We hire out and sell attachments for mini excavators, and customers keep asking for a way to break slabs, kerbs and boulders without hand breakers. We need a hydraulic breaker attachment that takes the place of the bucket on machines of 1.2 to 3 t.

1. Volume: 800 a year.
2. Mounting: two carrier pins, 210 mm between centres, in 50 mm bores that take each carrier's reducing bushes. The arm and link ends are up to 140 mm wide and reach 90 mm round each pin's centre.
3. Oil supply: 20 to 30 L/min at up to 117 bar working pressure, with a relief valve set as high as 170 bar and about 10 bar in the return line. Oil runs from -20 to 80 °C.
4. Connection: the carrier's lines end in male 3/4-16 UNF fittings with a 37 degree cone. Hoses come with the breaker.
5. Output: at least 120 J a blow and 700 blows a minute over the whole flow range.
6. Size: at most 1,050 mm long with the point hanging out, so that a small arm can still stand it upright. At most 105 kg, complete.
7. Loads: a driver leans half the weight of a 3 t machine on the point, 15 kN. He also prises with it, 5 kN across the tip in the plane in which the arm swings.
8. The point often breaks through suddenly. Blows into thin air must not wreck the breaker.
9. A worn point must be changed on site with hand tools in ten minutes.
10. Where the point rubs, the breaker wears first. A depot workshop must be able to renew those surfaces without scrapping the body.
11. It works outdoors in concrete dust and rain.

Our shop cuts, bends, welds, machines, grinds and paints steel. Outside suppliers offer castings, forgings, mouldings, heat treatment, plating, hydraulic fittings, seals and standard hardware.

**Design reasoning**

**What the carrier gives, and what the blow needs**

The blow is the hard target. At 20 L/min and 700 blows a minute, each blow may use 20,000 / 700 = 29 cm³ of oil. A piston of about 4.2 kg must arrive at √(2 × 120 / 4.2) = 7.6 m/s to carry 120 J.

The structure sees four loads:
- feed of 15 kN along the tool
- prising of 5 kN at the tip
- relief pressure of 170 bar in the cylinder
- the shock of a blow that meets no tool.

**Choices that set the layout**

| Choice | Taken | Alternative | Why it loses |
|---|---|---|---|
| Mounting | Pins beside the body | Pins behind it | 1,036 mm + 90 mm for the arm end + 35 mm of boss = 1,161 mm, over the limit |
| Drive | Nitrogen spring, lifted by oil | Oil alone | 120 J at 117 bar over 43 mm needs 239 mm² of net area. That takes 10 cm³ in about 11 ms, or 54 L/min, so an accumulator must be added |
| Valve | Own bore above the piston | In line behind it | Its 104 mm makes the breaker 1,140 mm long |
| Body | Three blocks on four tie rods | One block | The farthest groove of the 50 mm piston bore lies 359 mm from the open end, against 182 mm in a separate cylinder |

**Sizing the piston between gas and oil**

The tail is 42 mm, the lands 50 mm and the front rod 44 mm. This gives a lower shoulder of 443 mm² that lifts and an upper one of 578 mm² that drives.

The gas is charged to 21 bar in about 662 cm³ and rises from about 22 to 25 bar over the working stroke. Its work is 2.35 N/mm² × 1,385 mm² × 43 mm = 140 J. Oil adds a little, and throttling and friction take some away. A back head 85 mm shorter would hold 287 cm³ and, with hot gas at the same pressure, give 125 J. That would leave only 113 to 116 J a blow with oil at 20 °C.

Hot gas reaches about 30 bar. Lifting against it takes 3.0 × 1,385 / 443 = 9.4 N/mm², or 94 bar, plus 13 bar for the return pressure on the upper shoulder. That makes 107 bar of the 117 available, before seal friction and flow losses. A 46 mm front rod would leave 302 mm² and need 138 bar for the gas alone. The price is a small driving surplus: the upper shoulder is only 1.30 times the lower.

Each blow fills 578 mm² × 43 mm = 25 cm³. That allows 800 blows a minute at 20 L/min before leakage and the valve's own use.

**Making the piston time its own valve**

Supply always fills the lower chamber. It also pushes on a 66 mm² step of the spool, which holds the spool forward and the upper chamber open to return. After about 42 mm of lift the piston's lower land uncovers a pilot groove. Oil then acts on the spool's 133 mm² stem and throws it back, so the upper chamber gets supply pressure.

A 1.2 mm orifice, uncovered by the stem, holds the spool back until the piston's waist drains the pilot. That drain opens 6 mm before the blow and stays open to the piston's forward stop, so the cycle restarts however far the point bites.

At 700 blows a minute, 20 L/min leaves 20 − 700 × 0.025 = 2.5 L/min for leakage and the valve. The stem takes 133 mm² × 14 mm × 700 = 1.3 L/min and the orifice about 0.4. With 0.04 mm of play, hot oil would leak about 1.2 L/min past the piston and 0.85 past the spool. The rate would stop at 650, or at 430 to 530 with the loosest unpaired fits. Leakage goes with the cube of the gap, so the piston gets at most 0.03 mm and the spool's lands 0.025 mm: 1.2 × 0.42 + 0.85 × 0.24 = 0.7 L/min, or 2.4 in all.

The price is pairing, drag and a risk of seizing. In oil at 20 °C, 0.04 mm of play would drag about 9 J from a blow; 0.03 mm takes 12 J, and the tightest pair, at 0.025 mm, 14 J. In that pair, a piston 0.025 / (50 × 0.000012) = 42 K hotter than its cylinder would jam.

**Blows into thin air**

The piston strikes 12 mm short of its stop. Over the last 8 mm the lower land enters a 50.11 mm pocket with 0.07 mm of gap all round, and the trapped oil brakes it. I estimate a peak of 760 to 1,040 bar. At 1,040 bar the thinnest wall there, 12 mm, sees 104 × 25 / 12 = 217 MPa.

The tie rods are waisted to 12.5 mm, thinner than their thread root, so they stretch and spare the threads.

**Holding the stack shut**

150 N m gives about 150 / (0.2 × 0.016) = 47 kN a rod, 188 kN in all. At 170 bar the rear joint is pushed apart by 33 kN on the seal retainer, up to 16 kN on the valve sleeve and 4 kN of gas: 53 kN.

**From the tool to the pins**

The tool's shoulder seats in the upper bush, which bears on a hardened ledge in the cylinder. The rods carry the feed to the front head. Two keys, each bearing on 5.5 × 80 mm, pass it to the plates at 15,000 / 880 = 17 MPa.

Prising is taken by the front studs, which lie against the head above and below, and by rear keys 113 mm behind them. The rear keys see 5 × 461 / 113 = 20 kN, or 23 MPa. One front stud takes the sum, 25.4 kN. Spread over the 74 mm of head between the key slots, with the plates 100 mm apart, that bends its 21.9 mm shank to 25,400 × (100 / 4 − 74 / 8) / 1,031 = 388 MPa. Its preload of 220 / (0.2 × 0.020) = 55 kN adds 146 MPa. The total of 534 MPa calls for tempered 42CrMo4, which yields at about 750 MPa. With the tool hanging out, its shank bends to 5,000 × 270 / 8,768 = 154 MPa at the lower bush.

The plates are 12 mm thick and cranked 25 mm each, from a 100 mm body to a 150 mm gap. The bosses stand 3 mm inside the plates, which leaves 144 mm for the arm. Half the feed acting over the crank gives 188 N m, about 37 MPa across the bend where the window cuts it.

**Pieces, materials and processes**

At 800 a year forging dies would still leave every face and bore to machine, so the blocks start as sawn stock.

| Pieces | Material | Process | What it asks of the shape |
|---|---|---|---|
| Cylinder, front head | 16MnCr5 | Mill, drill, bore, carburise, grind, paint | Straight plugged passages, grooves a cutter can reach |
| Back head | 42CrMo4 | Mill, bore, drill, paint | Bore open at one end |
| Piston, seal retainer, sleeve, spool | 16MnCr5 | Turn, carburise, grind, piston and spool each to its measured bore | Plain diameters, lead-in chamfers |
| Upper and lower bush | 16MnCr5 | Turn, carburise, grind | 0.04 mm of press |
| Moil point, retainer pin | 42CrMo4 | Turn, harden, grind; mill the point's flat | Rounded ends to the flat |
| Tie rods, rod nuts, studs | 42CrMo4 | Turn and thread; broach the rods' sockets; grind the stud shanks | Chamfers and run-outs |
| Side plates, bosses, keys, spacers | S355 | Laser and bend the plates, turn or saw the rest, weld, paint | Inside bend radius of three thicknesses, room for weld beads |
| Nameplate | 5052 aluminium | Cut from sheet | Rivet holes |

**Bought parts**

Seals, O-rings, dowels, spring pins, taper plugs, gas valve, grease nipples, filter breather, lock nuts and washers are standard. The ports are G1/2, with adapters to 1/2 in hoses rated for 210 bar. The hoses end in 3/4-16 swivel nuts.

**Order of assembly**

1. Weld bosses and keys to the plates on a dummy body, cut the bores and stud holes in line, then paint.
2. Press the bushes into the front head, pin the lower one and screw in the rods until they bottom.
3. Slide on the plugged and sealed cylinder. Add the piston ground to it, retainer, valve and back head, and tighten crosswise.
4. Fit adapters and hoses, then far plate, studs, spacers and near plate. Tighten the studs to 220 N m.
5. Grease and fit the tool and its pins, charge with nitrogen, and test.

**Check against the brief**

| Need | Verdict |
|---|---|
| 800 a year | Not shown: no dies needed, but the machining hours must be set against the shop's capacity |
| Pins, arm room | Pins met: 210 mm centres, 50 mm bores. Arm room met between bosses, 144 mm, and from the lower pin to the body, 98 mm. Not shown where the plates start to close in 90 mm from that pin: 140.5 mm leaves 0.25 mm a side for bending errors, so the upper bend must move toward the body |
| Working pressure | Not shown: 107 bar to lift against hot gas leaves 10 bar for friction and flow losses, which must be worked out at 30 L/min |
| 170 bar relief | Met for static strength: 73 MPa at the thinnest chamber wall, 7 mm, against a core yield of roughly 400 MPa. Fatigue at the key slot's corners must still be worked out |
| Oil from -20 °C | Missed for immediate work: the oil must be warmed first, and the blow is about 80 to 90 J at 0 °C. No cheap change to the breaker cures thick oil, so would you accept a warm-up before work? |
| Hose connection | Met: 3/4-16 swivel nuts |
| 120 J | Not shown, with almost nothing to spare in cool oil: the long gas chamber adds 15 J to the 113 to 116 J of a short one, about 2 J of that is lost, and the close fits drag 3 to 5 J more, which leaves 121 to 126 J at 20 °C. Estimated 142 to 160 J at 50 to 80 °C. The blow at 20 °C must be measured; a shortfall would call for more gas pressure, and so more oil pressure to lift |
| 700 blows a minute | Not shown at 20 L/min: (20 − 2.4) / 0.025 = 704 with hot oil and the loosest pair, but a lift 1 mm longer gives about 690, so the spool's lag must be worked out. The rate and the risk of seizing have to be tested |
| Length 1,050 mm | Met: 1,036 mm over nuts and hanging tool |
| Mass 105 kg | Met: 98 kg |
| 15 kN and 5 kN | Met for static loads: the highest stress above, 534 MPa in a front stud, is below its 750 MPa yield; shock fatigue to be tested |
| Blows into thin air | To be tested: the long gas chamber makes blank blows harder, and the cushion's 1,040 bar is only an estimate. Nothing stops the cycle, so it fires blank until the driver lifts the pedal. Before release, fatigue of the 12 mm wall and the thrown point's shock on the retainer pin need sums |
| Point change in ten minutes | To be timed: one spring pin and one retainer pin, driven out with a punch |
| Renewable wear surfaces | Met: both bushes come out of the front head |
| Dust and rain | To be tested: wiper seal, greased bushes, filtered breather |

design.py (build123d, millimetres) builds the pieces and their assembly, and ends with product, the parts list, where each made piece names the folder of its shop programs. Its other words: bodies: what moves as one, the first standing still; joins: how the copies of a body hold; joints: a tree, each at 0 in the pose drawn; after: joints that move first; holds_by: the pair that keeps a setting, or hand, or load; stops: copies that meet at the end of a range; order: each copy with the way it comes from, and how far; show: about six seconds of the product at work; stands: false if it is held, hung or bolted down; mounted: what a wall, door or bench holds; along: threaded on before the wire is fixed; part_of: the larger machine; digs: goes into the ground; carries: the load of its use; yearly: how many are made in a year; spec: the ratings, loads, sizes and flows of such a product. Part 1 of 2:

FILE: design.py
"""Side-mount hydraulic breaker for a 1.2 to 3 t excavator.

The breaker's own frame: u runs toward the tool, from 92 mm behind the cylinder,
v from the piston's axis toward the bosses, y across the plates.
"""
from math import acos, cos, degrees, radians, sin, sqrt, tan, tau
from typing import NamedTuple

from build123d import *


TILT = 29

# Body: the three blocks are milled on all sides
BODY = 100
HALF = BODY / 2
EDGE_CHAMFER = 1
DECK = 86  # top of the cylinder, over the valve
BACK_L, CYL_L, FRONT_L = 177, 293, 255
CYL_U, FRONT_U = 92, 92 + CYL_L  # the joints between the blocks
BACK_U = CYL_U - BACK_L  # the back head's rear face
LUG_L = 42  # the back head's lug holds the valve sleeve in
RETAINER_D, REAR_SPIGOT, SEAT_D, FRONT_SPIGOT = 68, 12, 60, 25  # seal retainer and upper bush centre the blocks on each other
GAS_D, GAS_END, GAS_NECK_D, GAS_NECK_L = 75, 12, 56, 6  # charged with nitrogen to 21 bar
GAS_VALVE = 13, -15
DOWEL_D, DOWEL_L, DOWEL_V, DOWEL_PRESS, DOWEL_PLAY = 6, 16, 42, 0.03, 0.3  # tight in the cylinder, free in the heads
PAD_U, PAD_L, PAD_H, PAD_DEEP, PAD_R = 251, 18, 20, 4, 3.5  # stamping pad beside the ports
FIT, END_PLAY = 0.04, 0.2  # of ground slides and seats; at the unloaded end of a sleeve or bush
PISTON_FIT, SPOOL_FIT = 0.03, 0.025  # the most play of piston in cylinder and spool in sleeve, ground in pairs to leak less
LEAD_ANGLE, LEAD = 20, 1  # the cones that squeeze O-rings into their bores

# Tie rods, tightened to 150 N m
ROD_D, ROD_PITCH, ROD_HOLE, ROD_AT = 16, 2, 17, 36
ROD_THREAD, ROD_GRIP, ROD_CHAMFER = 36, 24, 1.5  # the threads are cut with a round-rooted insert, in place of rolling
ROD_SUNK, ROD_TIP_D, ROD_TIP_L = 4, 12, 7  # the front thread lies below the joint, and the tip bottoms in its hole
ROD_WAIST_D, ROD_BLEND_R, ROD_GUIDE_L = 12.5, 8, 30  # thinner than the threads' root, so the waists take the shocks
ROD_SOCKET, ROD_SOCKET_DEEP, ROD_SOCKET_HOLE = 8, 8, 11  # for the key that turns a rod in and out
ROD_NUT_AF, ROD_NUT_L, COLLAR_D, COLLAR_L = 27, 27, 26.5, 9
ROD_WASHER = 17, 25.4, 3.4  # a wedge-lock pair, drawn as one ring
ROD_OUT, ROD_IN = ROD_WASHER[2] + ROD_NUT_L, ROD_SUNK + ROD_GRIP + ROD_TIP_L
ROD_L = ROD_OUT + FRONT_U - BACK_U + ROD_IN
ROD_WAISTS = (ROD_THREAD, (ROD_L - ROD_GUIDE_L) / 2), ((ROD_L + ROD_GUIDE_L) / 2, ROD_L - ROD_TIP_L - ROD_GRIP)
ROD_BLEND_L = sqrt(ROD_BLEND_R ** 2 - (ROD_BLEND_R - (ROD_D - ROD_WAIST_D) / 2) ** 2)
RODS = [(y, v) for y in (-ROD_AT, ROD_AT) for v in (-ROD_AT, ROD_AT)]

# Cylinder bore, from its rear face
TAIL_D, LAND_D, SHANK_D, CHAMBER_D = 42, 50, 44, 60
RETAINER_SEAT, NOSE_SEAT_D, NOSE_SEAT_AT = 42, 65, 29.5  # the seat narrows past the drain hole, so no O-ring rubs over that
UPPER_CHAMBER = RETAINER_SEAT, 61
RETURN_GROOVE, PILOT_GROOVE, LOWER_CHAMBER = (114, 122), (128, 136), (151, 182)  # the pilot lies nearer to return, which drains what leaks into it
CUSHION_D, CUSHION_END = 50.11, 190  # the gap round the land meters the oil that brakes a blank blow
DRAIN_D, DRAIN_GROOVE = 57, (215, 223)  # keeps supply pressure off the packings
PACKING_D, PACKING_W, PACKINGS = 54, 8, (228, 241)
DUST_D, DUST_W, DUST_AT = 52, 5, 255
DRY_PLAY, RELIEF_D = 0.5, 49  # the bores stand clear of the piston where no oil reaches; ahead of the wiper, clear of its lip too
THRUST_AT = CYL_L - FRONT_SPIGOT  # the case-hardened ledge that the upper bush bears on

# Piston, from its tail
PISTON_L, NOSE_D, NOSE_L, WAIST_D = 346, 41, 5.5, 44
UPPER_LAND, LOWER_LAND = (116, 130), (158, 202)  # the waist drains the pilot from 6 mm before the blow to the end of the cushion
BALANCE_W, BALANCE_DEEP, BALANCE_PITCH = 1.5, 0.8, 6
BALANCE_AT = [(a + b - BALANCE_W) / 2 + (k - (n - 1) / 2) * BALANCE_PITCH for (a, b), n in ((UPPER_LAND, 2), (LOWER_LAND, 3)) for k in range(n)]
PISTON_U = CYL_U + CUSHION_END - LOWER_LAND[1]  # at rest the gas holds it on the end of the cushion
PISTON_TRAVEL = PISTON_U + UPPER_LAND[0] - CYL_U - RETAINER_SEAT
OVERTRAVEL = 12
STROKE = CUSHION_END - OVERTRAVEL - PILOT_GROOVE[1] + 1  # it turns back just after it uncovers the pilot groove

# Seal retainer, from its rear face
NIP = 0.03  # it is ground this much longer than its measured room, so the tie rods clamp it
RETAINER_L, RETAINER_STEP = REAR_SPIGOT + RETAINER_SEAT + NIP, 34
CORD, RING_W, RING_DEEP = 3, 4, 2.4
RETAINER_RINGS, NOSE_RING = (4, 23), 47
GAS_SEAL_D, GAS_SEAL_W, GAS_SEAL_AT = 50, 7, 5
STEP_SEAL_D, STEP_SEAL_W, STEP_SEALS = 52.7, 4.2, (18, 28)
BLEED_AT, BLEED_D, BLEED_W, BLEED_DEEP = 38, 4, 5, 1.5  # leads oil away to return ahead of the step seals

# Valve, from the cylinder's rear face
VALVE_V, VALVE_D, VALVE_DEEP = 58, 35, 104
SLEEVE_FIT = 0.025  # only this close seat parts the sleeve's ports
SLEEVE_L, SLEEVE_RING, SLEEVE_FLOOR, SLEEVE_STEP = VALVE_DEEP - END_PLAY, 11, 20, 79
VALVE_PORTS = TANK_X, WORK_X, FEED_X = 33, 52, 71  # to return, to the upper chamber, from supply
VALVE_PORT_D, VALVE_GROOVE_D, VALVE_GROOVE_W = 10, 25, 13  # the grooves feed the ports however the sleeve is turned
SPOOL_D, BIAS_D, PILOT_D = 20, 22, 13  # supply on the step between the lands holds the spool forward; the pilot's larger face throws it back
SPOOL_TRAVEL, STEM_D, SPOOL_LAND, BIAS_AT, SPOOL_L = 14, 14, (19, 30), 60, 94
SPOOL_FACE = VALVE_DEEP - SLEEVE_FLOOR - SPOOL_TRAVEL
DAMPER_D, DAMPER_L, DAMPER_TAPER = 19.94, 5, 0.2  # this collar enters the sleeve's small bore, and the oil trapped at the step brakes the spool
NECK_D, NECK_W, VENT_D, VENT_CROSS_D = 12, 6, 8, 5  # the spool is hollow, so return pressure stands at both its ends
VENTS = TANK_X - SLEEVE_FLOOR - SPOOL_TRAVEL / 2, SPOOL_FACE + NECK_W / 2
HOLD_D, HOLD_AT, HOLD_Y = 1.2, 5, 12  # once the pilot stem has gone back this far, supply through an orifice finishes the throw and holds it
GALLERY_D, GALLERY_Y, GALLERY_V, DROP_Y = 16.5, 31, 60, -19
OUT_PORT, IN_PORT, SIDE_PLUG = (120, -22), (149, 22), (TANK_X, -HALF, 61)

# Tool and front head
TOOL_D, TOOL_PLAY, TOOL_L = 45, 0.3, 482
TOOL_R = (TOOL_D - TOOL_PLAY) / 2
OGIVE_R, TIP_R = 180, 11
HEAD_D, HEAD_L, TOOL_TRAVEL = 36, 25.5, 25
TOOL_U = PISTON_U + PISTON_L - OVERTRAVEL + TOOL_TRAVEL  # it hangs on its retainer pin
UPPER_SEAT, LOWER_SEAT, WEB_D, THROAT_D = 100, 70, 46, 37
PULLER_D, PULLER_L = 55, 8  # a recess behind the lower bush, for the plate that draws it out
UPPER_BUSH_L = FRONT_SPIGOT + UPPER_SEAT - END_PLAY  # pressed in proud, and pushed home by the cylinder's ledge
UPPER_BUSH_U, LOWER_BUSH_X = FRONT_U - FRONT_SPIGOT, FRONT_L - LOWER_SEAT
BUSH_PRESS, BUSH_PIN_AT, BUSH_PIN_Y, BUSH_GROOVE_D = 0.04, 46, 31, 8.6
PIN_U, SPRING_PIN_V, SPRING_PIN_D, SPRING_PIN_L = 542, 42, 8, 90
PIN_D, PIN_PLAY, PIN_Y, PIN_FOOT, PIN_L = 20, 0.3, -24.5, -38, 75.5
FLAT_AT, FLAT_L = PIN_U - TOOL_U, TOOL_TRAVEL + 2
UPPER_GREASE, LOWER_GREASE, GREASE_STORE, NIPPLE_SUNK = 110, 18, 58, 10  # along each bush, which has a nipple of its own
GREASE_W, GREASE_DEEP, GREASE_HOLE = 5, 1.2, 4
AIR_X, AIR_GROOVE_D, AIR_GROOVE_W, AIR_HOLE = 24, 68, 12, 6  # the impact chamber breathes through the upper bush
KEY_W, KEY_H, KEY_L = 30, 12, 80
KEYS = FRONT_KEY, REAR_KEY = (455, 0), (336, 90)  # u and turn: one across the front head takes the feed, one along the cylinder stops it pitching
SLOT_W, SLOT_DEEP, SLOT_R = KEY_W + 0.2, KEY_H + 1, 1
SLOT_CHAMFER, SLOT_RUN = 6.5, BODY  # room for the key's 5 mm fillet weld

# Side plates, in (u, v); the studs are tightened to 220 N m
PLATE_T, OFFSET, BEND_ANGLE, BEND_R = 12, 25, 14, 36
BEND_SLANT, BEND_AT = 45, -85  # the lower bend's direction, and its distance from the origin
BEND_RUN = OFFSET / tan(radians(BEND_ANGLE))
BOSSES, EAR_R = [(61, 184), (105, 389)], 41
CORNERS = [((86, -101), 12), ((492, -90), 18), ((492, 82), 40)]
WINDOW, WINDOW_D = (202, 79), 168
BOSS_D, BOSS_BORE, BOSS_L, BOSS_IN = 70, 50, 30, 3  # the bore takes the 50 mm reducing bush that suits the carrier's pin
BOSS_HOLE, BOSS_FOOT = BOSS_D + 0.4, 4.5  # a sloped foot, where the weld's fillet lies, stops the boss in its hole
STUD_D, STUD_PITCH, STUD_THREAD, STUD_END, STUD_CHAMFER, STUD_CENTRE = 20, 2.5, 28, 32, 2, 4
STUD_HOLE, STUD_PLAY = 22, 0.1  # fitted shanks in reamed holes keep the bosses in line
STUD_V = HALF + STUD_HOLE / 2  # the front studs hold the front head between their shanks
BODY_STUDS, HITCH_STUD = [(152, -77), (449, -STUD_V), (449, STUD_V)], (184, 235)
STUD_WASHER, NUT_AF, NUT_H = (21, 34, 3), 30, 20
GAP = HALF + OFFSET  # half the room for the excavator's arm
BODY_STUD_L, HITCH_STUD_L = (2 * (y + PLATE_T + STUD_WASHER[2] + NUT_H + 2 * STUD_PITCH) for y in (HALF, GAP))
SPACER_WALL, HITCH_SPACER_D, BODY_SPACER_D, BODY_SPACER_HOLE = 4, 32, 30, 22.5
BODY_SPACER_L = BODY - 0.5  # the rear stud springs the plates onto the cylinder this far; the front studs have no spacers
LABEL, LABEL_W, LABEL_H, LABEL_T, LABEL_R = (120.5, 295), 50, 75, 1, 2
RIVET_D, RIVET_L, LABEL_HOLE = 3, 8, 3.2
RIVETS = [(a * 22, b * 34) for a in (-1, 1) for b in (-1, 1)]

# Hoses: 1/2 in, with 3/4-16 UNF swivel nuts on the 37 degree cone of SAE J514; parked, with plugs that come off for work
HOSE_D, HOSE_BORE, GUARD_WIRE, GUARD_PITCH = 20, 12, 2.4, 4.6
JIC_D, JIC_PITCH, JIC_L, JIC_IN, FITTING_BORE = 19.05, 1.5875, 17, 12, 10
ADAPTER_HEX, PLUG_HEX, END_L, FERRULE_L = 13, 11, 52, 20
RETURN_RUN = [(298, -22, 277), (381, -24, 304), (500, -30, 317), (585, -34, 300), (627, -36, 256),
              (630, -36, 194), (582, -34, 139), (510, -32, 114), (440, -30, 114)]
SUPPLY_RUN = [(307, 24, 274), (405, 52, 300), (528, 115, 281), (584, 138, 252), (623, 142, 211),
              (643, 115, 160), (631, 72, 119), (590, 38, 104), (484, 22, 115)]
RETURN_END, SUPPLY_END, END_RISE = (246, -30, 103), (310, 22, 104), 8


class Drilling(NamedTuple):
    """A line of a block's hole table. thread: diameter, pitch and depth; lead: mouth and angle of a cone."""
    name: str
    at: tuple
    into: tuple
    d: float
    depth: float
    thread: tuple = None
    flat: bool = False
    reamed: bool = False
    lead: tuple = None


FORWARD, BACKWARD, DOWN, UP, FROM_NEAR, FROM_FAR = (1, 0, 0), (-1, 0, 0), (0, 0, -1), (0, 0, 1), (0, 1, 0), (0, -1, 0)
DRILL_POINT = 140
G_HALF, PORT_CONE = (20.955, 1.814, 17), (22.6, 15)  # ports: G1/2 with the O-ring cone of JIS B 2351
ADAPTER_NECK_D, ADAPTER_NECK_L, ADAPTER_IN, PORT_CORD = 18, 3, 14, 2.4
M8_FINE, M10_FINE, M12_FINE, M18_FINE = (8, 1, 9), (10, 1, 10), (12, 1.5, 15), (18, 1.5, 15)
RETURN_X, PILOT_X, DRAIN_X = (sum(groove) / 2 for groove in (RETURN_GROOVE, PILOT_GROOVE, DRAIN_GROOVE))
BLEED_X = BLEED_AT - REAR_SPIGOT
HOLD_X = SLEEVE_FLOOR + SPOOL_TRAVEL + SPOOL_L - HOLD_AT

BACK_HOLES = [
    *[Drilling("tie rod hole", (BACK_L, y, v), BACKWARD, ROD_HOLE, BACK_L + 0.5) for y, v in RODS],
    Drilling("dowel hole", (BACK_L, 0, -DOWEL_V), BACKWARD, DOWEL_D + DOWEL_PLAY, 10),
    Drilling("gas valve port", (*GAS_VALVE, HALF), DOWN, 10.5, 34, M12_FINE),
]
CYLINDER_HOLES = [  # the oil passages; their taper plugs are set with sealant
    *[Drilling("port", (x, y, DECK), DOWN, 19, 34, G_HALF, flat=True, lead=PORT_CONE) for x, y in (OUT_PORT, IN_PORT)],
    Drilling("supply to lower chamber", (LOWER_CHAMBER[0] + 9, IN_PORT[1] - 8, -HALF), UP, GALLERY_D, 116, M18_FINE),
    Drilling("supply gallery to valve", (FEED_X, IN_PORT[1], DECK), DOWN, GALLERY_D, 38, M18_FINE),
    Drilling("valve to upper chamber", (WORK_X, 0, -HALF), UP, GALLERY_D, 95, M18_FINE),
    Drilling("valve to return gallery", SIDE_PLUG, FROM_NEAR, 9, 40, M10_FINE),
    Drilling("pilot drop", (PILOT_X, 0, DECK), DOWN, 9, 50, M10_FINE),
    Drilling("pilot orifice", (PILOT_X, 0, DECK), DOWN, 5, 57),
    Drilling("return groove to port", (RETURN_X, DROP_Y, DECK), DOWN, 6, 66),
    Drilling("retainer drain plug", (BLEED_X, 0, DECK), DOWN, 9, 20, M10_FINE),
    Drilling("retainer drain", (BLEED_X, 0, DECK), DOWN, 6, 55),
    Drilling("packing drain", (DRAIN_X, DROP_Y, DECK), DOWN, 9, 66, M10_FINE),
    Drilling("supply gallery to holding orifice", (HOLD_X, HALF, VALVE_V), FROM_FAR, 9, HALF - HOLD_Y, M10_FINE),
    Drilling("valve bore", (0, 0, VALVE_V), FORWARD, VALVE_D, VALVE_DEEP, flat=True, lead=(VALVE_D + 2 * LEAD, LEAD_ANGLE)),
    Drilling("pilot bore", (0, 0, VALVE_V), FORWARD, PILOT_D, PILOT_X + 2, flat=True),
    Drilling("return gallery", (0, -GALLERY_Y, GALLERY_V), FORWARD, GALLERY_D, 140, M18_FINE),
    Drilling("supply gallery", (0, GALLERY_Y, GALLERY_V), FORWARD, GALLERY_D, 156, M18_FINE),
    Drilling("drain gallery", (CYL_L, -24, GALLERY_V), BACKWARD, GALLERY_D, 158, M18_FINE),
    *[Drilling("tie rod hole", (x, y, v), way, ROD_HOLE, CYL_L / 2 + 2) for x, way in ((0, FORWARD), (CYL_L, BACKWARD)) for y, v in RODS],
    *[Drilling("dowel hole", (x, 0, -way[0] * DOWEL_V), way, DOWEL_D - DOWEL_PRESS, DOWEL_L / 2, reamed=True) for x, way in ((0, FORWARD), (CYL_L, BACKWARD))],
]
HOLD_ORIFICE = Drilling("holding orifice", (HOLD_X, HOLD_Y, VALVE_V), FROM_FAR, HOLD_D, HOLD_Y - PILOT_D / 2 + 1)
PIN_X, BUSH_PIN_X = PIN_U - FRONT_U, LOWER_BUSH_X + BUSH_PIN_AT
BREATHER_PORT = Drilling("breather port", (AIR_X, 0, HALF), DOWN, 10.5, 19, M12_FINE)
GREASE_PORTS = [Drilling("upper grease port", (UPPER_GREASE - FRONT_SPIGOT, 0, HALF), DOWN, 7, 22, M8_FINE),
                Drilling("lower grease port", (LOWER_BUSH_X + LOWER_GREASE, HALF - NIPPLE_SUNK, 0), FROM_FAR, 7, 14, M8_FINE)]
FRONT_HOLES = [
    Drilling("retainer pin hole", (PIN_X, PIN_Y, HALF), DOWN, PIN_D, HALF - PIN_FOOT, flat=True),
    Drilling("knock-out hole", (PIN_X, PIN_Y, -HALF), UP, 10, HALF + PIN_FOOT + 1),
    *[Drilling("bush pin hole", (BUSH_PIN_X, BUSH_PIN_Y, v), way, SPRING_PIN_D, HALF + 1) for v, way in ((HALF, DOWN), (-HALF, UP))],
    *[Drilling("spring pin hole", (PIN_X, y, SPRING_PIN_V), way, SPRING_PIN_D, HALF + 1) for y, way in ((-HALF, FROM_NEAR), (HALF, FROM_FAR))],
    Drilling("nipple recess", (LOWER_BUSH_X + LOWER_GREASE, HALF, 0), FROM_FAR, 20, NIPPLE_SUNK, flat=True),
    *GREASE_PORTS, BREATHER_PORT,
    *[Drilling("tie rod counterbore", (0, y, v), FORWARD, ROD_HOLE, ROD_SUNK, flat=True) for y, v in RODS],
    *[Drilling("tie rod thread", (0, y, v), FORWARD, ROD_D - ROD_PITCH, ROD_IN, (ROD_D, ROD_PITCH, ROD_IN - 2 * ROD_PITCH), flat=True) for y, v in RODS],
    Drilling("dowel hole", (0, 0, DOWEL_V), FORWARD, DOWEL_D + DOWEL_PLAY, 10),
]

# Turned outlines, as (radius, z); grooves are (diameter, from, width)
ON_END = Align.CENTER, Align.CENTER, Align.MIN
tail, land, shank = ((d - fit) / 2 for d, fit in ((TAIL_D, FIT), (LAND_D, PISTON_FIT), (SHANK_D, PISTON_FIT)))
ring, nose, seat, bore = RETAINER_D / 2, NOSE_SEAT_D / 2, SEAT_D / 2, TOOL_D / 2
LEAD_RUN = 1 / tan(radians(LEAD_ANGLE))


def barrel(d, length, lead=1.0):
    """A plain diameter with a chamfer at each end."""
    return [(d / 2 - lead, 0), (d / 2, lead), (d / 2, length - lead), (d / 2 - lead, length)]


def hollow(d, length, lead=1.0):
    """A plain bore with a chamfer at each end."""
    return [(d / 2 + lead, 0), (d / 2, lead), (d / 2, length - lead), (d / 2 + lead, length)]


BACK_BORE = [(GAS_NECK_D / 2, GAS_END), (GAS_NECK_D / 2, BACK_L - REAR_SPIGOT), (ring, BACK_L - REAR_SPIGOT), (ring, BACK_L - LEAD * LEAD_RUN), (ring + LEAD, BACK_L)]
GAS_CHAMBER = [(GAS_D, GAS_END + 1, BACK_L - REAR_SPIGOT - GAS_NECK_L - GAS_END - 1)]
CYLINDER_REAR = [(ring + LEAD, 0), (ring, LEAD * LEAD_RUN), (ring, NOSE_SEAT_AT), (nose, NOSE_SEAT_AT + (ring - nose) * LEAD_RUN),
                 (nose, RETAINER_SEAT), (LAND_D / 2, RETAINER_SEAT)]
CUSHION = [(LAND_D / 2, LOWER_CHAMBER[1]), (CUSHION_D / 2, LOWER_CHAMBER[1]), (CUSHION_D / 2, CUSHION_END), (SHANK_D / 2, CUSHION_END)]

CYLINDER_FRONT = [(SHANK_D / 2, PACKINGS[0]), *[((SHANK_D + DRY_PLAY) / 2, x) for x in (PACKINGS[0], DUST_AT + DUST_W)], (RELIEF_D / 2, DUST_AT + DUST_W),
                  (RELIEF_D / 2, THRUST_AT), (seat, THRUST_AT), (seat, CYL_L - 1), (seat + 1, CYL_L)]
OIL_GROOVES = [(CHAMBER_D, a, b - a) for a, b in (UPPER_CHAMBER, RETURN_GROOVE, PILOT_GROOVE, LOWER_CHAMBER)]
SEAL_GROOVES = [(DRAIN_D, DRAIN_GROOVE[0], DRAIN_GROOVE[1] - DRAIN_GROOVE[0]), *[(PACKING_D, x, PACKING_W) for x in PACKINGS], (DUST_D, DUST_AT, DUST_W)]
FRONT_REAR = [(seat + 1, 0), (seat, 1), (seat, UPPER_SEAT), (WEB_D / 2, UPPER_SEAT)]
FRONT_MOUTH = [(WEB_D / 2, LOWER_BUSH_X - PULLER_L), (PULLER_D / 2, LOWER_BUSH_X - PULLER_L), (PULLER_D / 2, LOWER_BUSH_X),
               (seat, LOWER_BUSH_X), (seat, FRONT_L - 1), (seat + 1, FRONT_L)]
AIR_GROOVE = [(AIR_GROOVE_D, AIR_X - AIR_GROOVE_W / 2, AIR_GROOVE_W)]

PISTON_TAIL = [(tail - 1.5, 0), (tail, 4), (tail, UPPER_LAND[0]), (land - 0.5, UPPER_LAND[0]), (land, UPPER_LAND[0] + 0.5)]

PISTON_SHANK = [(land, LOWER_LAND[1] - 0.5), (land - 0.5, LOWER_LAND[1]), (shank, LOWER_LAND[1]), (shank, PISTON_L - NOSE_L)]
PISTON_NOSE = [(NOSE_D / 2, PISTON_L)]
PISTON_GROOVES = [(WAIST_D, UPPER_LAND[1], LOWER_LAND[0] - UPPER_LAND[1]), *[(LAND_D - 2 * BALANCE_DEEP, z, BALANCE_W) for z in BALANCE_AT]]
UNDERCUT_R = 1
UNDERCUTS = [(tail, UPPER_LAND[0] - UNDERCUT_R), (WAIST_D / 2, UPPER_LAND[1] + UNDERCUT_R),
             (WAIST_D / 2, LOWER_LAND[0] - UNDERCUT_R), (shank, LOWER_LAND[1] + UNDERCUT_R)]

RETAINER_OUT = [*barrel(RETAINER_D - FIT, RETAINER_STEP, 0.5), ((NOSE_SEAT_D - FIT) / 2, RETAINER_STEP), *barrel(NOSE_SEAT_D - FIT, RETAINER_L, 0.5)[2:]]
RETAINER_DRY = [*hollow(TAIL_D + DRY_PLAY, RETAINER_L)[:2], ((TAIL_D + DRY_PLAY) / 2, STEP_SEALS[0] + STEP_SEAL_W / 2)]
RETAINER_IN = [(TAIL_D / 2, RETAINER_DRY[-1][1]), *hollow(TAIL_D, RETAINER_L)[2:]]
RETAINER_GROOVES = [*[(RETAINER_D - 2 * RING_DEEP, z, RING_W) for z in RETAINER_RINGS], (NOSE_SEAT_D - 2 * RING_DEEP, NOSE_RING, RING_W)]
RETAINER_SEALS = [(GAS_SEAL_D, GAS_SEAL_AT, GAS_SEAL_W), *[(STEP_SEAL_D, z, STEP_SEAL_W) for z in STEP_SEALS], (TAIL_D + 2 * BLEED_DEEP, BLEED_AT - BLEED_W / 2, BLEED_W)]

SLEEVE_OUT = barrel(VALVE_D - SLEEVE_FIT, SLEEVE_L, 0.5)
SLEEVE_IN = [(SPOOL_D / 2, SLEEVE_FLOOR), (SPOOL_D / 2, SLEEVE_STEP), (BIAS_D / 2, SLEEVE_STEP), (BIAS_D / 2, SLEEVE_L)]
SLEEVE_GROOVES = [(VALVE_D - 2 * RING_DEEP, SLEEVE_RING, RING_W), *[(VALVE_GROOVE_D, z - VALVE_GROOVE_W / 2, VALVE_GROOVE_W) for z in VALVE_PORTS]]
PULLER = Drilling("puller thread", (0, 0, 0), UP, 5, 12, (6, 1, 8))
SPOOL_OUT = [(STEM_D / 2 - 0.5, 0), (STEM_D / 2, 0.5), (STEM_D / 2, SPOOL_LAND[0]), ((SPOOL_D - SPOOL_FIT) / 2, SPOOL_LAND[0]),
             ((SPOOL_D - SPOOL_FIT) / 2, BIAS_AT), ((BIAS_D - SPOOL_FIT) / 2, BIAS_AT), ((BIAS_D - SPOOL_FIT) / 2, SPOOL_FACE)]
SPOOL_STEM = [((PILOT_D - FIT) / 2, SPOOL_FACE), ((PILOT_D - FIT) / 2, SPOOL_L - 0.5), ((PILOT_D - FIT) / 2 - 0.5, SPOOL_L)]
DAMPER_AT = BIAS_AT - DAMPER_L
DAMPER = [(DAMPER_D / 2 - DAMPER_TAPER, DAMPER_AT), (DAMPER_D / 2, DAMPER_AT + LEAD), (DAMPER_D / 2, BIAS_AT)]
SPOOL_GROOVES = [(STEM_D, SPOOL_LAND[1], DAMPER_AT - SPOOL_LAND[1]), (NECK_D, SPOOL_FACE, NECK_W),
                 (BIAS_D - 2 * BALANCE_DEEP, (BIAS_AT + SPOOL_FACE - BALANCE_W) / 2, BALANCE_W)]
SPOOL_BORE = Drilling("vent", (0, 0, 0), UP, VENT_D, SPOOL_FACE + NECK_W - 1)

SHOULDER_AT = TOOL_U - TOOL_TRAVEL + HEAD_L + (THROAT_D - HEAD_D) / 2 - UPPER_BUSH_U  # where the pushed tool seats
THROAT_L = 10
SPIGOT_END = FRONT_SPIGOT + 1  # it slides in the cylinder, and is tight in the front head
UPPER_BUSH_OUT = [*barrel(SEAT_D - FIT, UPPER_BUSH_L, 0.5)[:2], *[(d / 2, SPIGOT_END) for d in (SEAT_D - FIT, SEAT_D + BUSH_PRESS)],
                  *barrel(SEAT_D + BUSH_PRESS, UPPER_BUSH_L)[2:]]
UPPER_BUSH_REAR = [(RELIEF_D / 2, 0), (RELIEF_D / 2, SHOULDER_AT - THROAT_L - 2), (THROAT_D / 2, SHOULDER_AT - THROAT_L)]
UPPER_BUSH_FRONT = [(THROAT_D / 2, SHOULDER_AT), (bore, SHOULDER_AT + bore - THROAT_D / 2), (bore, UPPER_BUSH_L - 2), (bore + 2, UPPER_BUSH_L)]
LOWER_BUSH_OUT, LOWER_BUSH_IN = barrel(SEAT_D + BUSH_PRESS, LOWER_SEAT), hollow(TOOL_D, LOWER_SEAT)
GREASE_OUT_D, GREASE_IN_D = SEAT_D - 2 * GREASE_DEEP, TOOL_D + 2 * GREASE_DEEP
ROD_TIP = [(ROD_D / 2, ROD_L - ROD_TIP_L - (ROD_D - ROD_TIP_D) / 2), (ROD_TIP_D / 2, ROD_L - ROD_TIP_L), *barrel(ROD_TIP_D, ROD_L, 0.5)[2:]]
STUD_SHANK_D = STUD_HOLE - STUD_PLAY
STUD_TIP = [*barrel(STUD_D, STUD_END, STUD_CHAMFER)[:2], (STUD_D / 2, STUD_END), (STUD_SHANK_D / 2, STUD_END + 1)]
TOOL_HEAD = [(HEAD_D / 2 - 1.5, 0), (HEAD_D / 2, 1.5), (HEAD_D / 2, HEAD_L), (TOOL_R, HEAD_L + TOOL_R - HEAD_D / 2)]
OGIVE_RUN = sqrt((OGIVE_R - TIP_R) ** 2 - (OGIVE_R - TOOL_R) ** 2)
OGIVE_START = TOOL_R, TOOL_L - TIP_R - OGIVE_RUN
OGIVE_END = TIP_R * (OGIVE_R - TOOL_R) / (OGIVE_R - TIP_R), TOOL_L - TIP_R + TIP_R * OGIVE_RUN / (OGIVE_R - TIP_R)
PIN_OUT = barrel(PIN_D - PIN_PLAY, PIN_L, 1.5)
BOSS_SPIGOT = [(BOSS_D / 2 - 1, 0), (BOSS_D / 2, 1), (BOSS_D / 2, BOSS_IN + PLATE_T), (BOSS_D / 2 + BOSS_FOOT, BOSS_IN + PLATE_T)]
BOSS_HEAD = [(BOSS_D / 2 + BOSS_FOOT, BOSS_IN + PLATE_T + 1), (BOSS_D / 2, BOSS_IN + PLATE_T + 1 + BOSS_FOOT), (BOSS_D / 2, BOSS_L - 1.5), (BOSS_D / 2 - 1.5, BOSS_L)]
ROD_NUT_R = ROD_NUT_AF / sqrt(3)
ROD_NUT_OUT = [(COLLAR_D / 2, 0), (COLLAR_D / 2, COLLAR_L), (ROD_NUT_R + 0.5, COLLAR_L + 1.6), (ROD_NUT_R + 0.5, ROD_NUT_L - 1.8), (COLLAR_D / 2 - 0.5, ROD_NUT_L)]


def turn(outline, inside=None, mode=Mode.ADD, along=Axis.Z):
    """Revolves an outline of (radius, z), solid to the axis or down to an inside outline."""
    points = [*outline, *(inside[::-1] if inside else [(0, outline[-1][1]), (0, outline[0][1])])]
    points = [(r, 0, z) if along == Axis.Z else (z, 0, r) for r, z in points]
    revolve(Face(Wire.make_polygon(points)), along, mode=mode)


def groove_outside(grooves, d):
    for root, z, w in grooves:
        turn([(d / 2 + 1, z), (d / 2 + 1, z + w)], [(root / 2, z), (root / 2, z + w)], Mode.SUBTRACT)


def groove_inside(grooves, along=Axis.Z):
    for d, z, w in grooves:
        turn([(d / 2, z), (d / 2, z + w)], mode=Mode.SUBTRACT, along=along)


def drill(holes):
    for hole in holes:
        with Locations(Plane(hole.at, z_dir=hole.into)):
            Cylinder(hole.d / 2, hole.depth, align=ON_END, mode=Mode.SUBTRACT)
            if hole.thread:
                Cylinder(hole.thread[0] / 2, hole.thread[2], align=ON_END, mode=Mode.SUBTRACT)
            if hole.lead:
                (mouth, angle), d = hole.lead, hole.thread[0] if hole.thread else hole.d
                Cone(mouth / 2, d / 2, (mouth - d) / 2 / tan(radians(angle)), align=ON_END, mode=Mode.SUBTRACT)
            if not (hole.flat or hole.reamed):
                with Locations((0, 0, hole.depth)):
                    Cone(hole.d / 2, 0, hole.d / 2 / tan(radians(DRILL_POINT / 2)), align=ON_END, mode=Mode.SUBTRACT)


def cross_holes(d, z, angles):
    """Holes right through a ring, square to its axis."""
    with Locations(*[Pos(0, 0, z) * Rot(0, 0, a) * Rot(0, 90, 0) for a in angles]):
        Cylinder(d / 2, BODY, mode=Mode.SUBTRACT)


def grease_grooves(d, *places):
    return [(d, z - GREASE_W / 2, GREASE_W) for z in places]


def block(length, top):
    """A block along x, with its long edges chamfered."""
    with BuildSketch(Plane.YZ) as section:
        with Locations((0, (top - HALF) / 2)):
            Rectangle(BODY, top + HALF)
        chamfer(section.vertices(), EDGE_CHAMFER)
    extrude(section.sketch, length)


def key_slots(x, turned):
    """A round-ended slot in each flank."""
    with BuildPart() as slots:
        with BuildSketch(Plane.XZ.offset(HALF)):
            with Locations((x, 0)):
                SlotCenterToCenter(SLOT_RUN, SLOT_W, turned + 90)
        extrude(amount=-SLOT_DEEP)
        fillet(slots.faces().sort_by(Axis.Y)[-1].edges(), SLOT_R)
        with BuildSketch(Plane.XZ.offset(HALF)):
            with Locations((x, 0)):
                SlotCenterToCenter(SLOT_RUN, SLOT_W + 2 * SLOT_CHAMFER, turned + 90)
        extrude(amount=-SLOT_CHAMFER, taper=45)
        mirror(about=Plane.XZ)
    add(slots.part, mode=Mode.SUBTRACT)


def hexagon(af, z, height):
    """A hexagon with its corners turned off at both ends."""
    with BuildPart() as nut:
        with BuildSketch(Plane.XY.offset(z)):
            RegularPolygon(af / 2, 6, major_radius=False)
        extrude(amount=height)
        edge = af * 0.05
        turn([(af * 0.49, z), (af * 0.58, z + edge), (af * 0.58, z + height - edge), (af * 0.49, z + height)], mode=Mode.INTERSECT)
    add(nut.part)


def make_back_head():
    with BuildPart() as head:
        block(BACK_L, DECK)
        with Locations((0, 0, HALF)):
            Box(BACK_L - LUG_L, BODY, DECK, align=(Align.MIN, Align.CENTER, Align.MIN), mode=Mode.SUBTRACT)
        turn(BACK_BORE, mode=Mode.SUBTRACT, along=Axis.X)
        groove_inside(GAS_CHAMBER, Axis.X)
        drill(BACK_HOLES)
    return head.part


def make_cylinder():
    with BuildPart() as cylinder:
        block(CYL_L, DECK)
        turn(CYLINDER_REAR + CUSHION + CYLINDER_FRONT, mode=Mode.SUBTRACT, along=Axis.X)
        groove_inside(OIL_GROOVES + SEAL_GROOVES, Axis.X)
        drill([*CYLINDER_HOLES, HOLD_ORIFICE])
        key_slots(REAR_KEY[0] - CYL_U, REAR_KEY[1])
        with BuildSketch(Plane.XZ.offset(HALF)):
            with Locations((PAD_U - CYL_U + PAD_L / 2, DECK)):
                RectangleRounded(PAD_L, 2 * PAD_H, PAD_R)
        extrude(amount=-PAD_DEEP, mode=Mode.SUBTRACT)
    return cylinder.part


def make_front_head():
    with BuildPart() as head:
        block(FRONT_L, HALF)
        turn(FRONT_REAR + FRONT_MOUTH, mode=Mode.SUBTRACT, along=Axis.X)
        groove_inside(AIR_GROOVE, Axis.X)
        drill(FRONT_HOLES)
        key_slots(FRONT_KEY[0] - FRONT_U, FRONT_KEY[1])
    return head.part


def make_piston():
    with BuildPart() as piston:
        turn(PISTON_TAIL + PISTON_SHANK + PISTON_NOSE)
        groove_outside(PISTON_GROOVES, LAND_D)
        with BuildSketch(Plane.XZ):
            with Locations(*UNDERCUTS):
                Circle(UNDERCUT_R)
        revolve(mode=Mode.SUBTRACT)
    return piston.part


def make_seal_retainer():
    with BuildPart() as retainer:
        turn(RETAINER_OUT, RETAINER_DRY + RETAINER_IN)
        groove_outside(RETAINER_GROOVES, RETAINER_D)
        groove_inside(RETAINER_SEALS)
        cross_holes(BLEED_D, BLEED_AT, [0])
    return retainer.part


def make_valve_sleeve():
    with BuildPart() as sleeve:
        turn(SLEEVE_OUT)
        turn(SLEEVE_IN, mode=Mode.SUBTRACT)
        drill([PULLER])
        groove_outside(SLEEVE_GROOVES, VALVE_D)
        with Locations(*[Location((0, 0, z), way) for z in VALVE_PORTS for way in ((90, 0, 0), (0, 90, 0))]):
            Cylinder(VALVE_PORT_D / 2, VALVE_D, mode=Mode.SUBTRACT)
    return sleeve.part


def make_valve_spool():
    with BuildPart() as spool:
        turn(SPOOL_OUT + SPOOL_STEM)
        groove_outside(SPOOL_GROOVES, BIAS_D)
        turn([(SPOOL_D / 2, DAMPER_AT), (SPOOL_D / 2, BIAS_AT)], DAMPER, Mode.SUBTRACT)
        drill([SPOOL_BORE])
        with Locations(*[Location((0, 0, z), (0, 90, 0)) for z in VENTS]):
            Hole(VENT_CROSS_D / 2)
    return spool.part


def make_upper_bush():
    with BuildPart() as bush:
        turn(UPPER_BUSH_OUT, UPPER_BUSH_REAR + UPPER_BUSH_FRONT)
        groove_outside(grease_grooves(GREASE_OUT_D, UPPER_GREASE), SEAT_D)
        groove_inside(grease_grooves(GREASE_IN_D, UPPER_GREASE))
        cross_holes(GREASE_HOLE, UPPER_GREASE, [0])
        cross_holes(AIR_HOLE, FRONT_SPIGOT + AIR_X, [0, 90])
    return bush.part


def make_lower_bush():
    with BuildPart() as bush:
        turn(LOWER_BUSH_OUT, LOWER_BUSH_IN)
        groove_outside(grease_grooves(GREASE_OUT_D, LOWER_GREASE), SEAT_D)
        groove_inside(grease_grooves(GREASE_IN_D, LOWER_GREASE, GREASE_STORE))
        cross_holes(GREASE_HOLE, LOWER_GREASE, [0])
        with Locations((0, 0, BUSH_PIN_AT)):
            Torus(BUSH_PIN_Y, BUSH_GROOVE_D / 2, mode=Mode.SUBTRACT)
    return bush.part


def make_moil_point():
    with BuildPart() as tool:
        with BuildSketch(Plane.XZ):
            with BuildLine():
                Polyline((0, TOOL_L), (0, 0), *TOOL_HEAD, OGIVE_START)
                RadiusArc(OGIVE_START, OGIVE_END, -OGIVE_R)
                RadiusArc(OGIVE_END, (0, TOOL_L), -TIP_R)
            make_face()
        revolve()
        with BuildSketch(Plane.YZ):
            with Locations((PIN_Y, FLAT_AT + FLAT_L / 2)):
                SlotCenterToCenter(FLAT_L, PIN_D, rotation=90)
        extrude(amount=TOOL_D, both=True, mode=Mode.SUBTRACT)
    return tool.part


def make_retainer_pin():
    with BuildPart() as pin:
        turn(PIN_OUT)
    return pin.part

def make_tie_rod():
    with BuildPart() as rod:
        turn(barrel(ROD_D, ROD_L, ROD_CHAMFER)[:2] + ROD_TIP)
        with BuildSketch(Plane.XZ):
            for start, end in ROD_WAISTS:
                with Locations((ROD_WAIST_D / 2 + ROD_BLEND_R, (start + end) / 2)):
                    SlotCenterToCenter(end - start - 2 * ROD_BLEND_L, 2 * ROD_BLEND_R, 90)
        revolve(mode=Mode.SUBTRACT)
        drill([Drilling("socket", (0, 0, 0), UP, ROD_SOCKET, ROD_SOCKET_HOLE)])
        with BuildSketch():
            RegularPolygon(ROD_SOCKET / 2, 6, major_radius=False)
        extrude(amount=ROD_SOCKET_DEEP, mode=Mode.SUBTRACT)
    return rod.part


def make_rod_nut():
    with BuildPart() as nut:
        with BuildSketch():
            RegularPolygon(ROD_NUT_R, 6)
        extrude(amount=ROD_NUT_L)
        turn(ROD_NUT_OUT, [(ROD_D / 2, 0), (ROD_D / 2, ROD_NUT_L)], Mode.INTERSECT)
    return nut.part


def make_stud(length):
    with BuildPart() as stud:
        turn(STUD_TIP + [(r, length - z) for r, z in STUD_TIP[::-1]])
        with Locations(Plane.XY, Plane((0, 0, length), z_dir=DOWN)):
            Cone(STUD_CENTRE / 2, 0, STUD_CENTRE / 2 / tan(radians(30)), align=ON_END, mode=Mode.SUBTRACT)
    return stud.part

def make_body_stud():
    return make_stud(BODY_STUD_L)


def make_hitch_stud():
    return make_stud(HITCH_STUD_L)


def make_ring(bore_d, outside, length):
    with BuildPart() as ring:
        Cylinder(outside / 2, length, align=ON_END)
        Hole(bore_d / 2)
    return ring.part


def make_hitch_spacer():
    return make_ring(HITCH_SPACER_D - 2 * SPACER_WALL, HITCH_SPACER_D, 2 * GAP)


def make_body_spacer():
    return make_ring(BODY_SPACER_HOLE, BODY_SPACER_D, BODY_SPACER_L)


def make_pin_boss():
    with BuildPart() as boss:
        turn(BOSS_SPIGOT + BOSS_HEAD, hollow(BOSS_BORE, BOSS_L))
    return boss.part


def make_plate_key():
    with BuildPart() as key:
        Box(KEY_W, KEY_L, KEY_H, align=ON_END)
    return key.part


def plate_outline():
    """The plate as seen from the side, with its window."""
    def touch(point, centre, hand):
        way = Vector(point) - Vector(centre)
        return Vector(centre) + way.normalized().rotate(Axis.Z, hand * degrees(acos(EAR_R / way.length))) * EAR_R

    low, high = map(Vector, BOSSES)
    out = (high - low).normalized().rotate(Axis.Z, 90) * EAR_R
    first, last = touch(CORNERS[0][0], low, -1), touch(CORNERS[-1][0], high, 1)
    with BuildSketch(mode=Mode.PRIVATE) as outline:
        with BuildLine():
            Polyline(first, *[corner for corner, _ in CORNERS], last)
            RadiusArc(last, high + out, -EAR_R)
            Line(high + out, low + out)
            RadiusArc(low + out, first, -EAR_R)
        make_face()
        for corner, r in CORNERS:
            fillet(outline.vertices().sort_by_distance(corner)[0], r)
        with Locations(WINDOW):
            Circle(WINDOW_D / 2, mode=Mode.SUBTRACT)
    return outline.sketch


def make_plate(hand):
    """The lower leg's middle lies in z = 0; the upper leg is offset to +z or -z."""
    across = Plane((0, 0, 0), x_dir=Vector(0, 1, 0).rotate(Axis.Z, BEND_SLANT), z_dir=Vector(1, 0, 0).rotate(Axis.Z, BEND_SLANT))
    crank = FilletPolyline((-600, 0), (BEND_AT, 0), (BEND_AT + BEND_RUN, hand * OFFSET), (600, hand * OFFSET), radius=BEND_R + PLATE_T / 2)
    middle = Shell([Face.extrude(edge, across.z_dir * 1200) for edge in (across.offset(-600) * crank).edges()])
    middle = (middle & extrude(plate_outline(), 2 * OFFSET, both=True)).faces()
    with BuildPart() as plate:
        thicken(middle, PLATE_T / 2, both=True)
        with Locations(*BOSSES):
            Hole(BOSS_HOLE / 2)
        with Locations(*BODY_STUDS, HITCH_STUD):
            Hole(STUD_HOLE / 2)
        if hand > 0:
            drill(RIVET_HOLES)
    return plate.part


RIVET_HOLES = [Drilling("rivet hole", (LABEL[0] + u, LABEL[1] + v, OFFSET + PLATE_T / 2), DOWN, RIVET_D, RIVET_L) for u, v in RIVETS]


def make_near_plate():
    return make_plate(1)


def make_far_plate():
    return make_plate(-1)


def make_nameplate():
    with BuildPart() as label:
        with BuildSketch():
            RectangleRounded(LABEL_W, LABEL_H, LABEL_R)
            with Locations(*RIVETS):
                Circle(LABEL_HOLE / 2, mode=Mode.SUBTRACT)
        extrude(amount=LABEL_T)
    return label.part


# Bought parts

def make_stud_nut():
    with BuildPart() as nut:
        hexagon(NUT_AF, 0, NUT_H - 3)
        turn([(NUT_AF * 0.48, NUT_H - 3), (NUT_AF * 0.44, NUT_H)])
        Hole(STUD_D / 2)
    return nut.part


def make_drive_rivet():
    with BuildPart() as rivet:
        with Locations((0, 0, -1)):
            Sphere(2.8)
        split(bisect_by=Plane.XY)
        turn([(RIVET_D / 2, -RIVET_L), (RIVET_D / 2, 0)])
    return rivet.part


def make_dowel():
    with BuildPart() as dowel:
        turn(barrel(DOWEL_D, DOWEL_L, 0.6))
    return dowel.part


def make_spring_pin():
    with BuildPart() as pin:
        turn(barrel(SPRING_PIN_D, SPRING_PIN_L, 0.5), [(2.5, 0), (2.5, SPRING_PIN_L)])
        Box(SPRING_PIN_D, 1, SPRING_PIN_L, align=(Align.MIN, Align.CENTER, Align.MIN), mode=Mode.SUBTRACT)
    return pin.part


def make_plug(d, length, socket):
    with BuildPart() as plug:
        turn([(d / 2 - 0.6, -length), (d / 2, 0.6 - length), (d / 2, 0)])
        with BuildSketch():
            RegularPolygon(socket / 2, 6, major_radius=False)
        extrude(amount=-length / 2, mode=Mode.SUBTRACT)
    return plug.part


def make_gas_valve():
    with BuildPart() as valve:
        turn([(6, -12), (6, 0)])
        hexagon(17, 0, 5)
        hexagon(12, 5, 4)
    return valve.part


def make_breather():
    # Its sintered filter is drawn as holes in the cap
    with BuildPart() as breather:
        turn([(6, -10), (6, 0), (7.5, 0), (7.5, 16), (6, 18)])
        hexagon(17, 0, 6)
        turn([(4, -10), (4, 15)], mode=Mode.SUBTRACT)
        cross_holes(5, 11, [0, 90])
    return breather.part


def make_grease_nipple():
    with BuildPart() as nipple:
        turn([(4, -5.5), (4, 0), (3, 0), (3, 4), (2.2, 5.5), (3.25, 7), (3.25, 8), (2, 9.5)])
        hexagon(9, 0, 3)
    return nipple.part


def make_o_ring(bore_d, cord):
    with BuildPart() as ring:
        Torus((bore_d + cord) / 2, cord / 2)
    return ring.part


def make_lip_seal(rod_d, groove_d, width):
    """Its lips face -z, and stand as they do before fitting."""
    inner, outer = rod_d / 2, groove_d / 2
    lip, wall = (outer - inner) * 0.08, (outer - inner) * 0.3
    with BuildPart() as seal:
        turn([(outer - wall, 0), (outer + lip, 0), (outer + lip, 1), (outer, width * 0.6), (outer, width)],
             [((inner + outer) / 2, width * 0.4), (inner + wall, 0), (inner - lip, 0), (inner - lip, 1), (inner, width * 0.6), (inner, width)])
    return seal.part


def make_step_seal():
    # A PTFE ring on a nitrile O-ring, drawn as one nitrile piece
    inner, outer, width = TAIL_D / 2, STEP_SEAL_D / 2, STEP_SEAL_W - 0.3
    with BuildPart() as seal:
        turn([(outer - 1, 0), (outer + 0.5, 1.2), (outer + 0.5, width - 1.2), (outer - 1, width)],
             [(inner + 0.5, 0), (inner - 0.3, width - 1.5), (inner - 0.3, width - 1), (inner + 0.5, width - 1), (inner + 0.5, width)])
    return seal.part


def flare(z):
    """The male thread and cone of a hose joint, ending at z."""
    return [(JIC_D / 2, z - JIC_L), (JIC_D / 2, z - 4.5), (8.7, z - 4.5), (8.7 - 4.5 * tan(radians(37)), z)]


def make_port_adapter():
    neck = ADAPTER_NECK_D / 2
    with BuildPart() as adapter:
        turn([(G_HALF[0] / 2, -ADAPTER_IN), (G_HALF[0] / 2, -ADAPTER_NECK_L), (neck, -ADAPTER_NECK_L), (neck, 0), (13.2, 0), (13.2, 2)])
        hexagon(27, 2, ADAPTER_HEX - 2)
        turn(flare(ADAPTER_HEX + JIC_L))
        Hole(FITTING_BORE / 2)
    return adapter.part


def make_hose_plug():
    with BuildPart() as plug:
        turn(flare(JIC_IN))
        hexagon(22, JIC_IN - JIC_L - PLUG_HEX, PLUG_HEX)
    return plug.part


def make_hose_end():
    """Swivel nut, stem and crimped ferrule; the nut's mouth is at z = 0."""
    # The nut turns on the stem and draws the cones together, which seal metal on metal; drawn as one piece
    ferrule = END_L - FERRULE_L
    with BuildPart() as end:
        hexagon(22, 0, 12)
        turn([(10.7, 12), (10.7, 17), (9, 19), (8, 19), (8, ferrule - 2), (10.5, ferrule - 2),
              *[(12.2 - 0.8 * (k % 2), ferrule + k * FERRULE_L / 6) for k in range(7)]])
        hexagon(19, 20, 9)
        turn(flare(JIC_IN), mode=Mode.SUBTRACT)
        turn([(HOSE_D / 2 - 0.2, ferrule), (HOSE_D / 2 - 0.2, END_L)], [(HOSE_BORE / 2, ferrule), (HOSE_BORE / 2, END_L)], Mode.SUBTRACT)
        Hole(FITTING_BORE / 2)
    return end.part


def hose_ends(port, free):
    """Where a hose's two swivel nuts sit."""
    return (Pos(CYL_U + port[0], port[1], DECK + ADAPTER_HEX + JIC_L - JIC_IN), Pos(free) * Rot(0, 90 - END_RISE, 0))


def hose_line(ends, run):
    """The hose's middle line between its ferrules, from the fixed end's nut as origin."""
    a, b = (Plane(ends[0].inverse() * end).offset(END_L) for end in ends)
    return Edge.make_spline([a.origin, *[Vector(p) - ends[0].position for p in run], b.origin], [a.z_dir, -b.z_dir], scale=False)


def make_hose(line):
    with BuildPart() as hose:
        with BuildSketch(Plane.XY.offset(END_L)):
            Circle(HOSE_D / 2)
            Circle(HOSE_BORE / 2, mode=Mode.SUBTRACT)
        sweep(path=line)
        extrude(hose.faces().filter_by(GeomType.PLANE), FERRULE_L)
    return hose.part


def make_guard(line):
    """A wire wound round the hose from ferrule to ferrule."""
    steps, points, side = 6 * int(line.length / GUARD_PITCH), [], Vector(0, 1, 0)
    for k in range(2, steps - 1):
        way = line % (k / steps)
        side = (side - way * side.dot(way)).normalized()
        points.append(line @ (k / steps) + (side * cos(k * tau / 6) + way.cross(side) * sin(k * tau / 6)) * (HOSE_D + GUARD_WIRE) / 2)
    helix = Edge.make_spline(points)
    with BuildPart() as guard:
        with BuildSketch(Plane(helix @ 0, x_dir=(helix % 0).cross(line % 0), z_dir=helix % 0)):
            RegularPolygon(GUARD_WIRE / 2, 4)  # the round wire is drawn four-sided
        sweep(path=Wire([helix.trim(k / 40, (k + 1) / 40) for k in range(40)]), is_frenet=True, clean=False)
    return guard.part


POSE = Pos(0, 0, (TOOL_U + TOOL_L - TIP_R) * sin(radians(TILT)) + TIP_R) * Rot(0, TILT, 0)


def at(u, y=0, v=0):
    return POSE * Pos(u, y, v)


def along(u, y=0, v=0, way=1):
    """A place whose z points toward the tool, or with way = -1 away from it."""
    return at(u, y, v) * Rot(0, 90 * way, 0)


def across(uv, y, side):
    """A place at a distance y from the middle, whose z points outward on the near (-1) or far (1) side."""
    return at(uv[0], side * y, uv[1]) * Rot(-90 * side, 0, 0)


def point(u, y=0, v=0):
    return tuple(at(u, y, v).position)


SIDES = -1, 1
STUD_SEATS = [(uv, y + PLATE_T, side) for uv, y in [*[(uv, HALF) for uv in BODY_STUDS], (HITCH_STUD, GAP)] for side in SIDES]
RETURN_ENDS, SUPPLY_ENDS = hose_ends(OUT_PORT, RETURN_END), hose_ends(IN_PORT, SUPPLY_END)
RETAINER_U, SPOOL_U = CYL_U + RETAINER_SEAT - RETAINER_L, CYL_U + SLEEVE_FLOOR + SPOOL_TRAVEL
SMALL_PLUGS, LARGE_PLUGS = ([hole for hole in CYLINDER_HOLES if hole.thread == size] for size in (M10_FINE, M18_FINE))


def seated(u, hole, sunk=0):
    """Where a fitting sits in a hole of the block that begins at u."""
    return at(u) * Plane(hole.at, z_dir=-Vector(hole.into)).offset(-sunk).location


if __name__ == "__main__":
    return_line, supply_line = hose_line(RETURN_ENDS, RETURN_RUN), hose_line(SUPPLY_ENDS, SUPPLY_RUN)
    boss, key, body_stud, stud_nut, stud_washer = make_pin_boss(), make_plate_key(), make_body_stud(), make_stud_nut(), make_ring(*STUD_WASHER)
    rod, rod_nut, rod_washer, dowel, spring_pin = make_tie_rod(), make_rod_nut(), make_ring(*ROD_WASHER), make_dowel(), make_spring_pin()
    small_plug, large_plug, rivet = make_plug(10, 8, 5), make_plug(18, 10, 8), make_drive_rivet()
    big_ring, port_ring, step_seal = make_o_ring(63, CORD), make_o_ring(17.8, PORT_CORD), make_step_seal()
    packing, nipple = make_lip_seal(SHANK_D, PACKING_D, PACKING_W - 1), make_grease_nipple()
    adapter, hose_end, hose_plug = make_port_adapter(), make_hose_end(), make_hose_plug()
    assembly = Compound(children=[
        at(BACK_U) * make_back_head(),  # Back head-1
        at(CYL_U) * make_cylinder(),  # Cylinder-1
        at(FRONT_U) * make_front_head(),  # Front head-1
        *[along(BACK_U - ROD_OUT, y, v) * rod for y, v in RODS],  # Tie rod
        *[along(BACK_U, y, v, -1) * rod_washer for y, v in RODS],  # Rod washer
        *[along(BACK_U - ROD_WASHER[2], y, v, -1) * Rot(0, 0, 15) * rod_nut for y, v in RODS],  # Rod nut
        *[along(u - DOWEL_L / 2, 0, v) * dowel for u, v in ((CYL_U, -DOWEL_V), (FRONT_U, DOWEL_V))],  # Dowel
        along(PISTON_U) * make_piston(),  # Piston-1
        along(RETAINER_U) * make_seal_retainer(),  # Seal retainer-1
        *[along(RETAINER_U + z + RING_W / 2) * big_ring for z in RETAINER_RINGS],  # Retainer O-ring
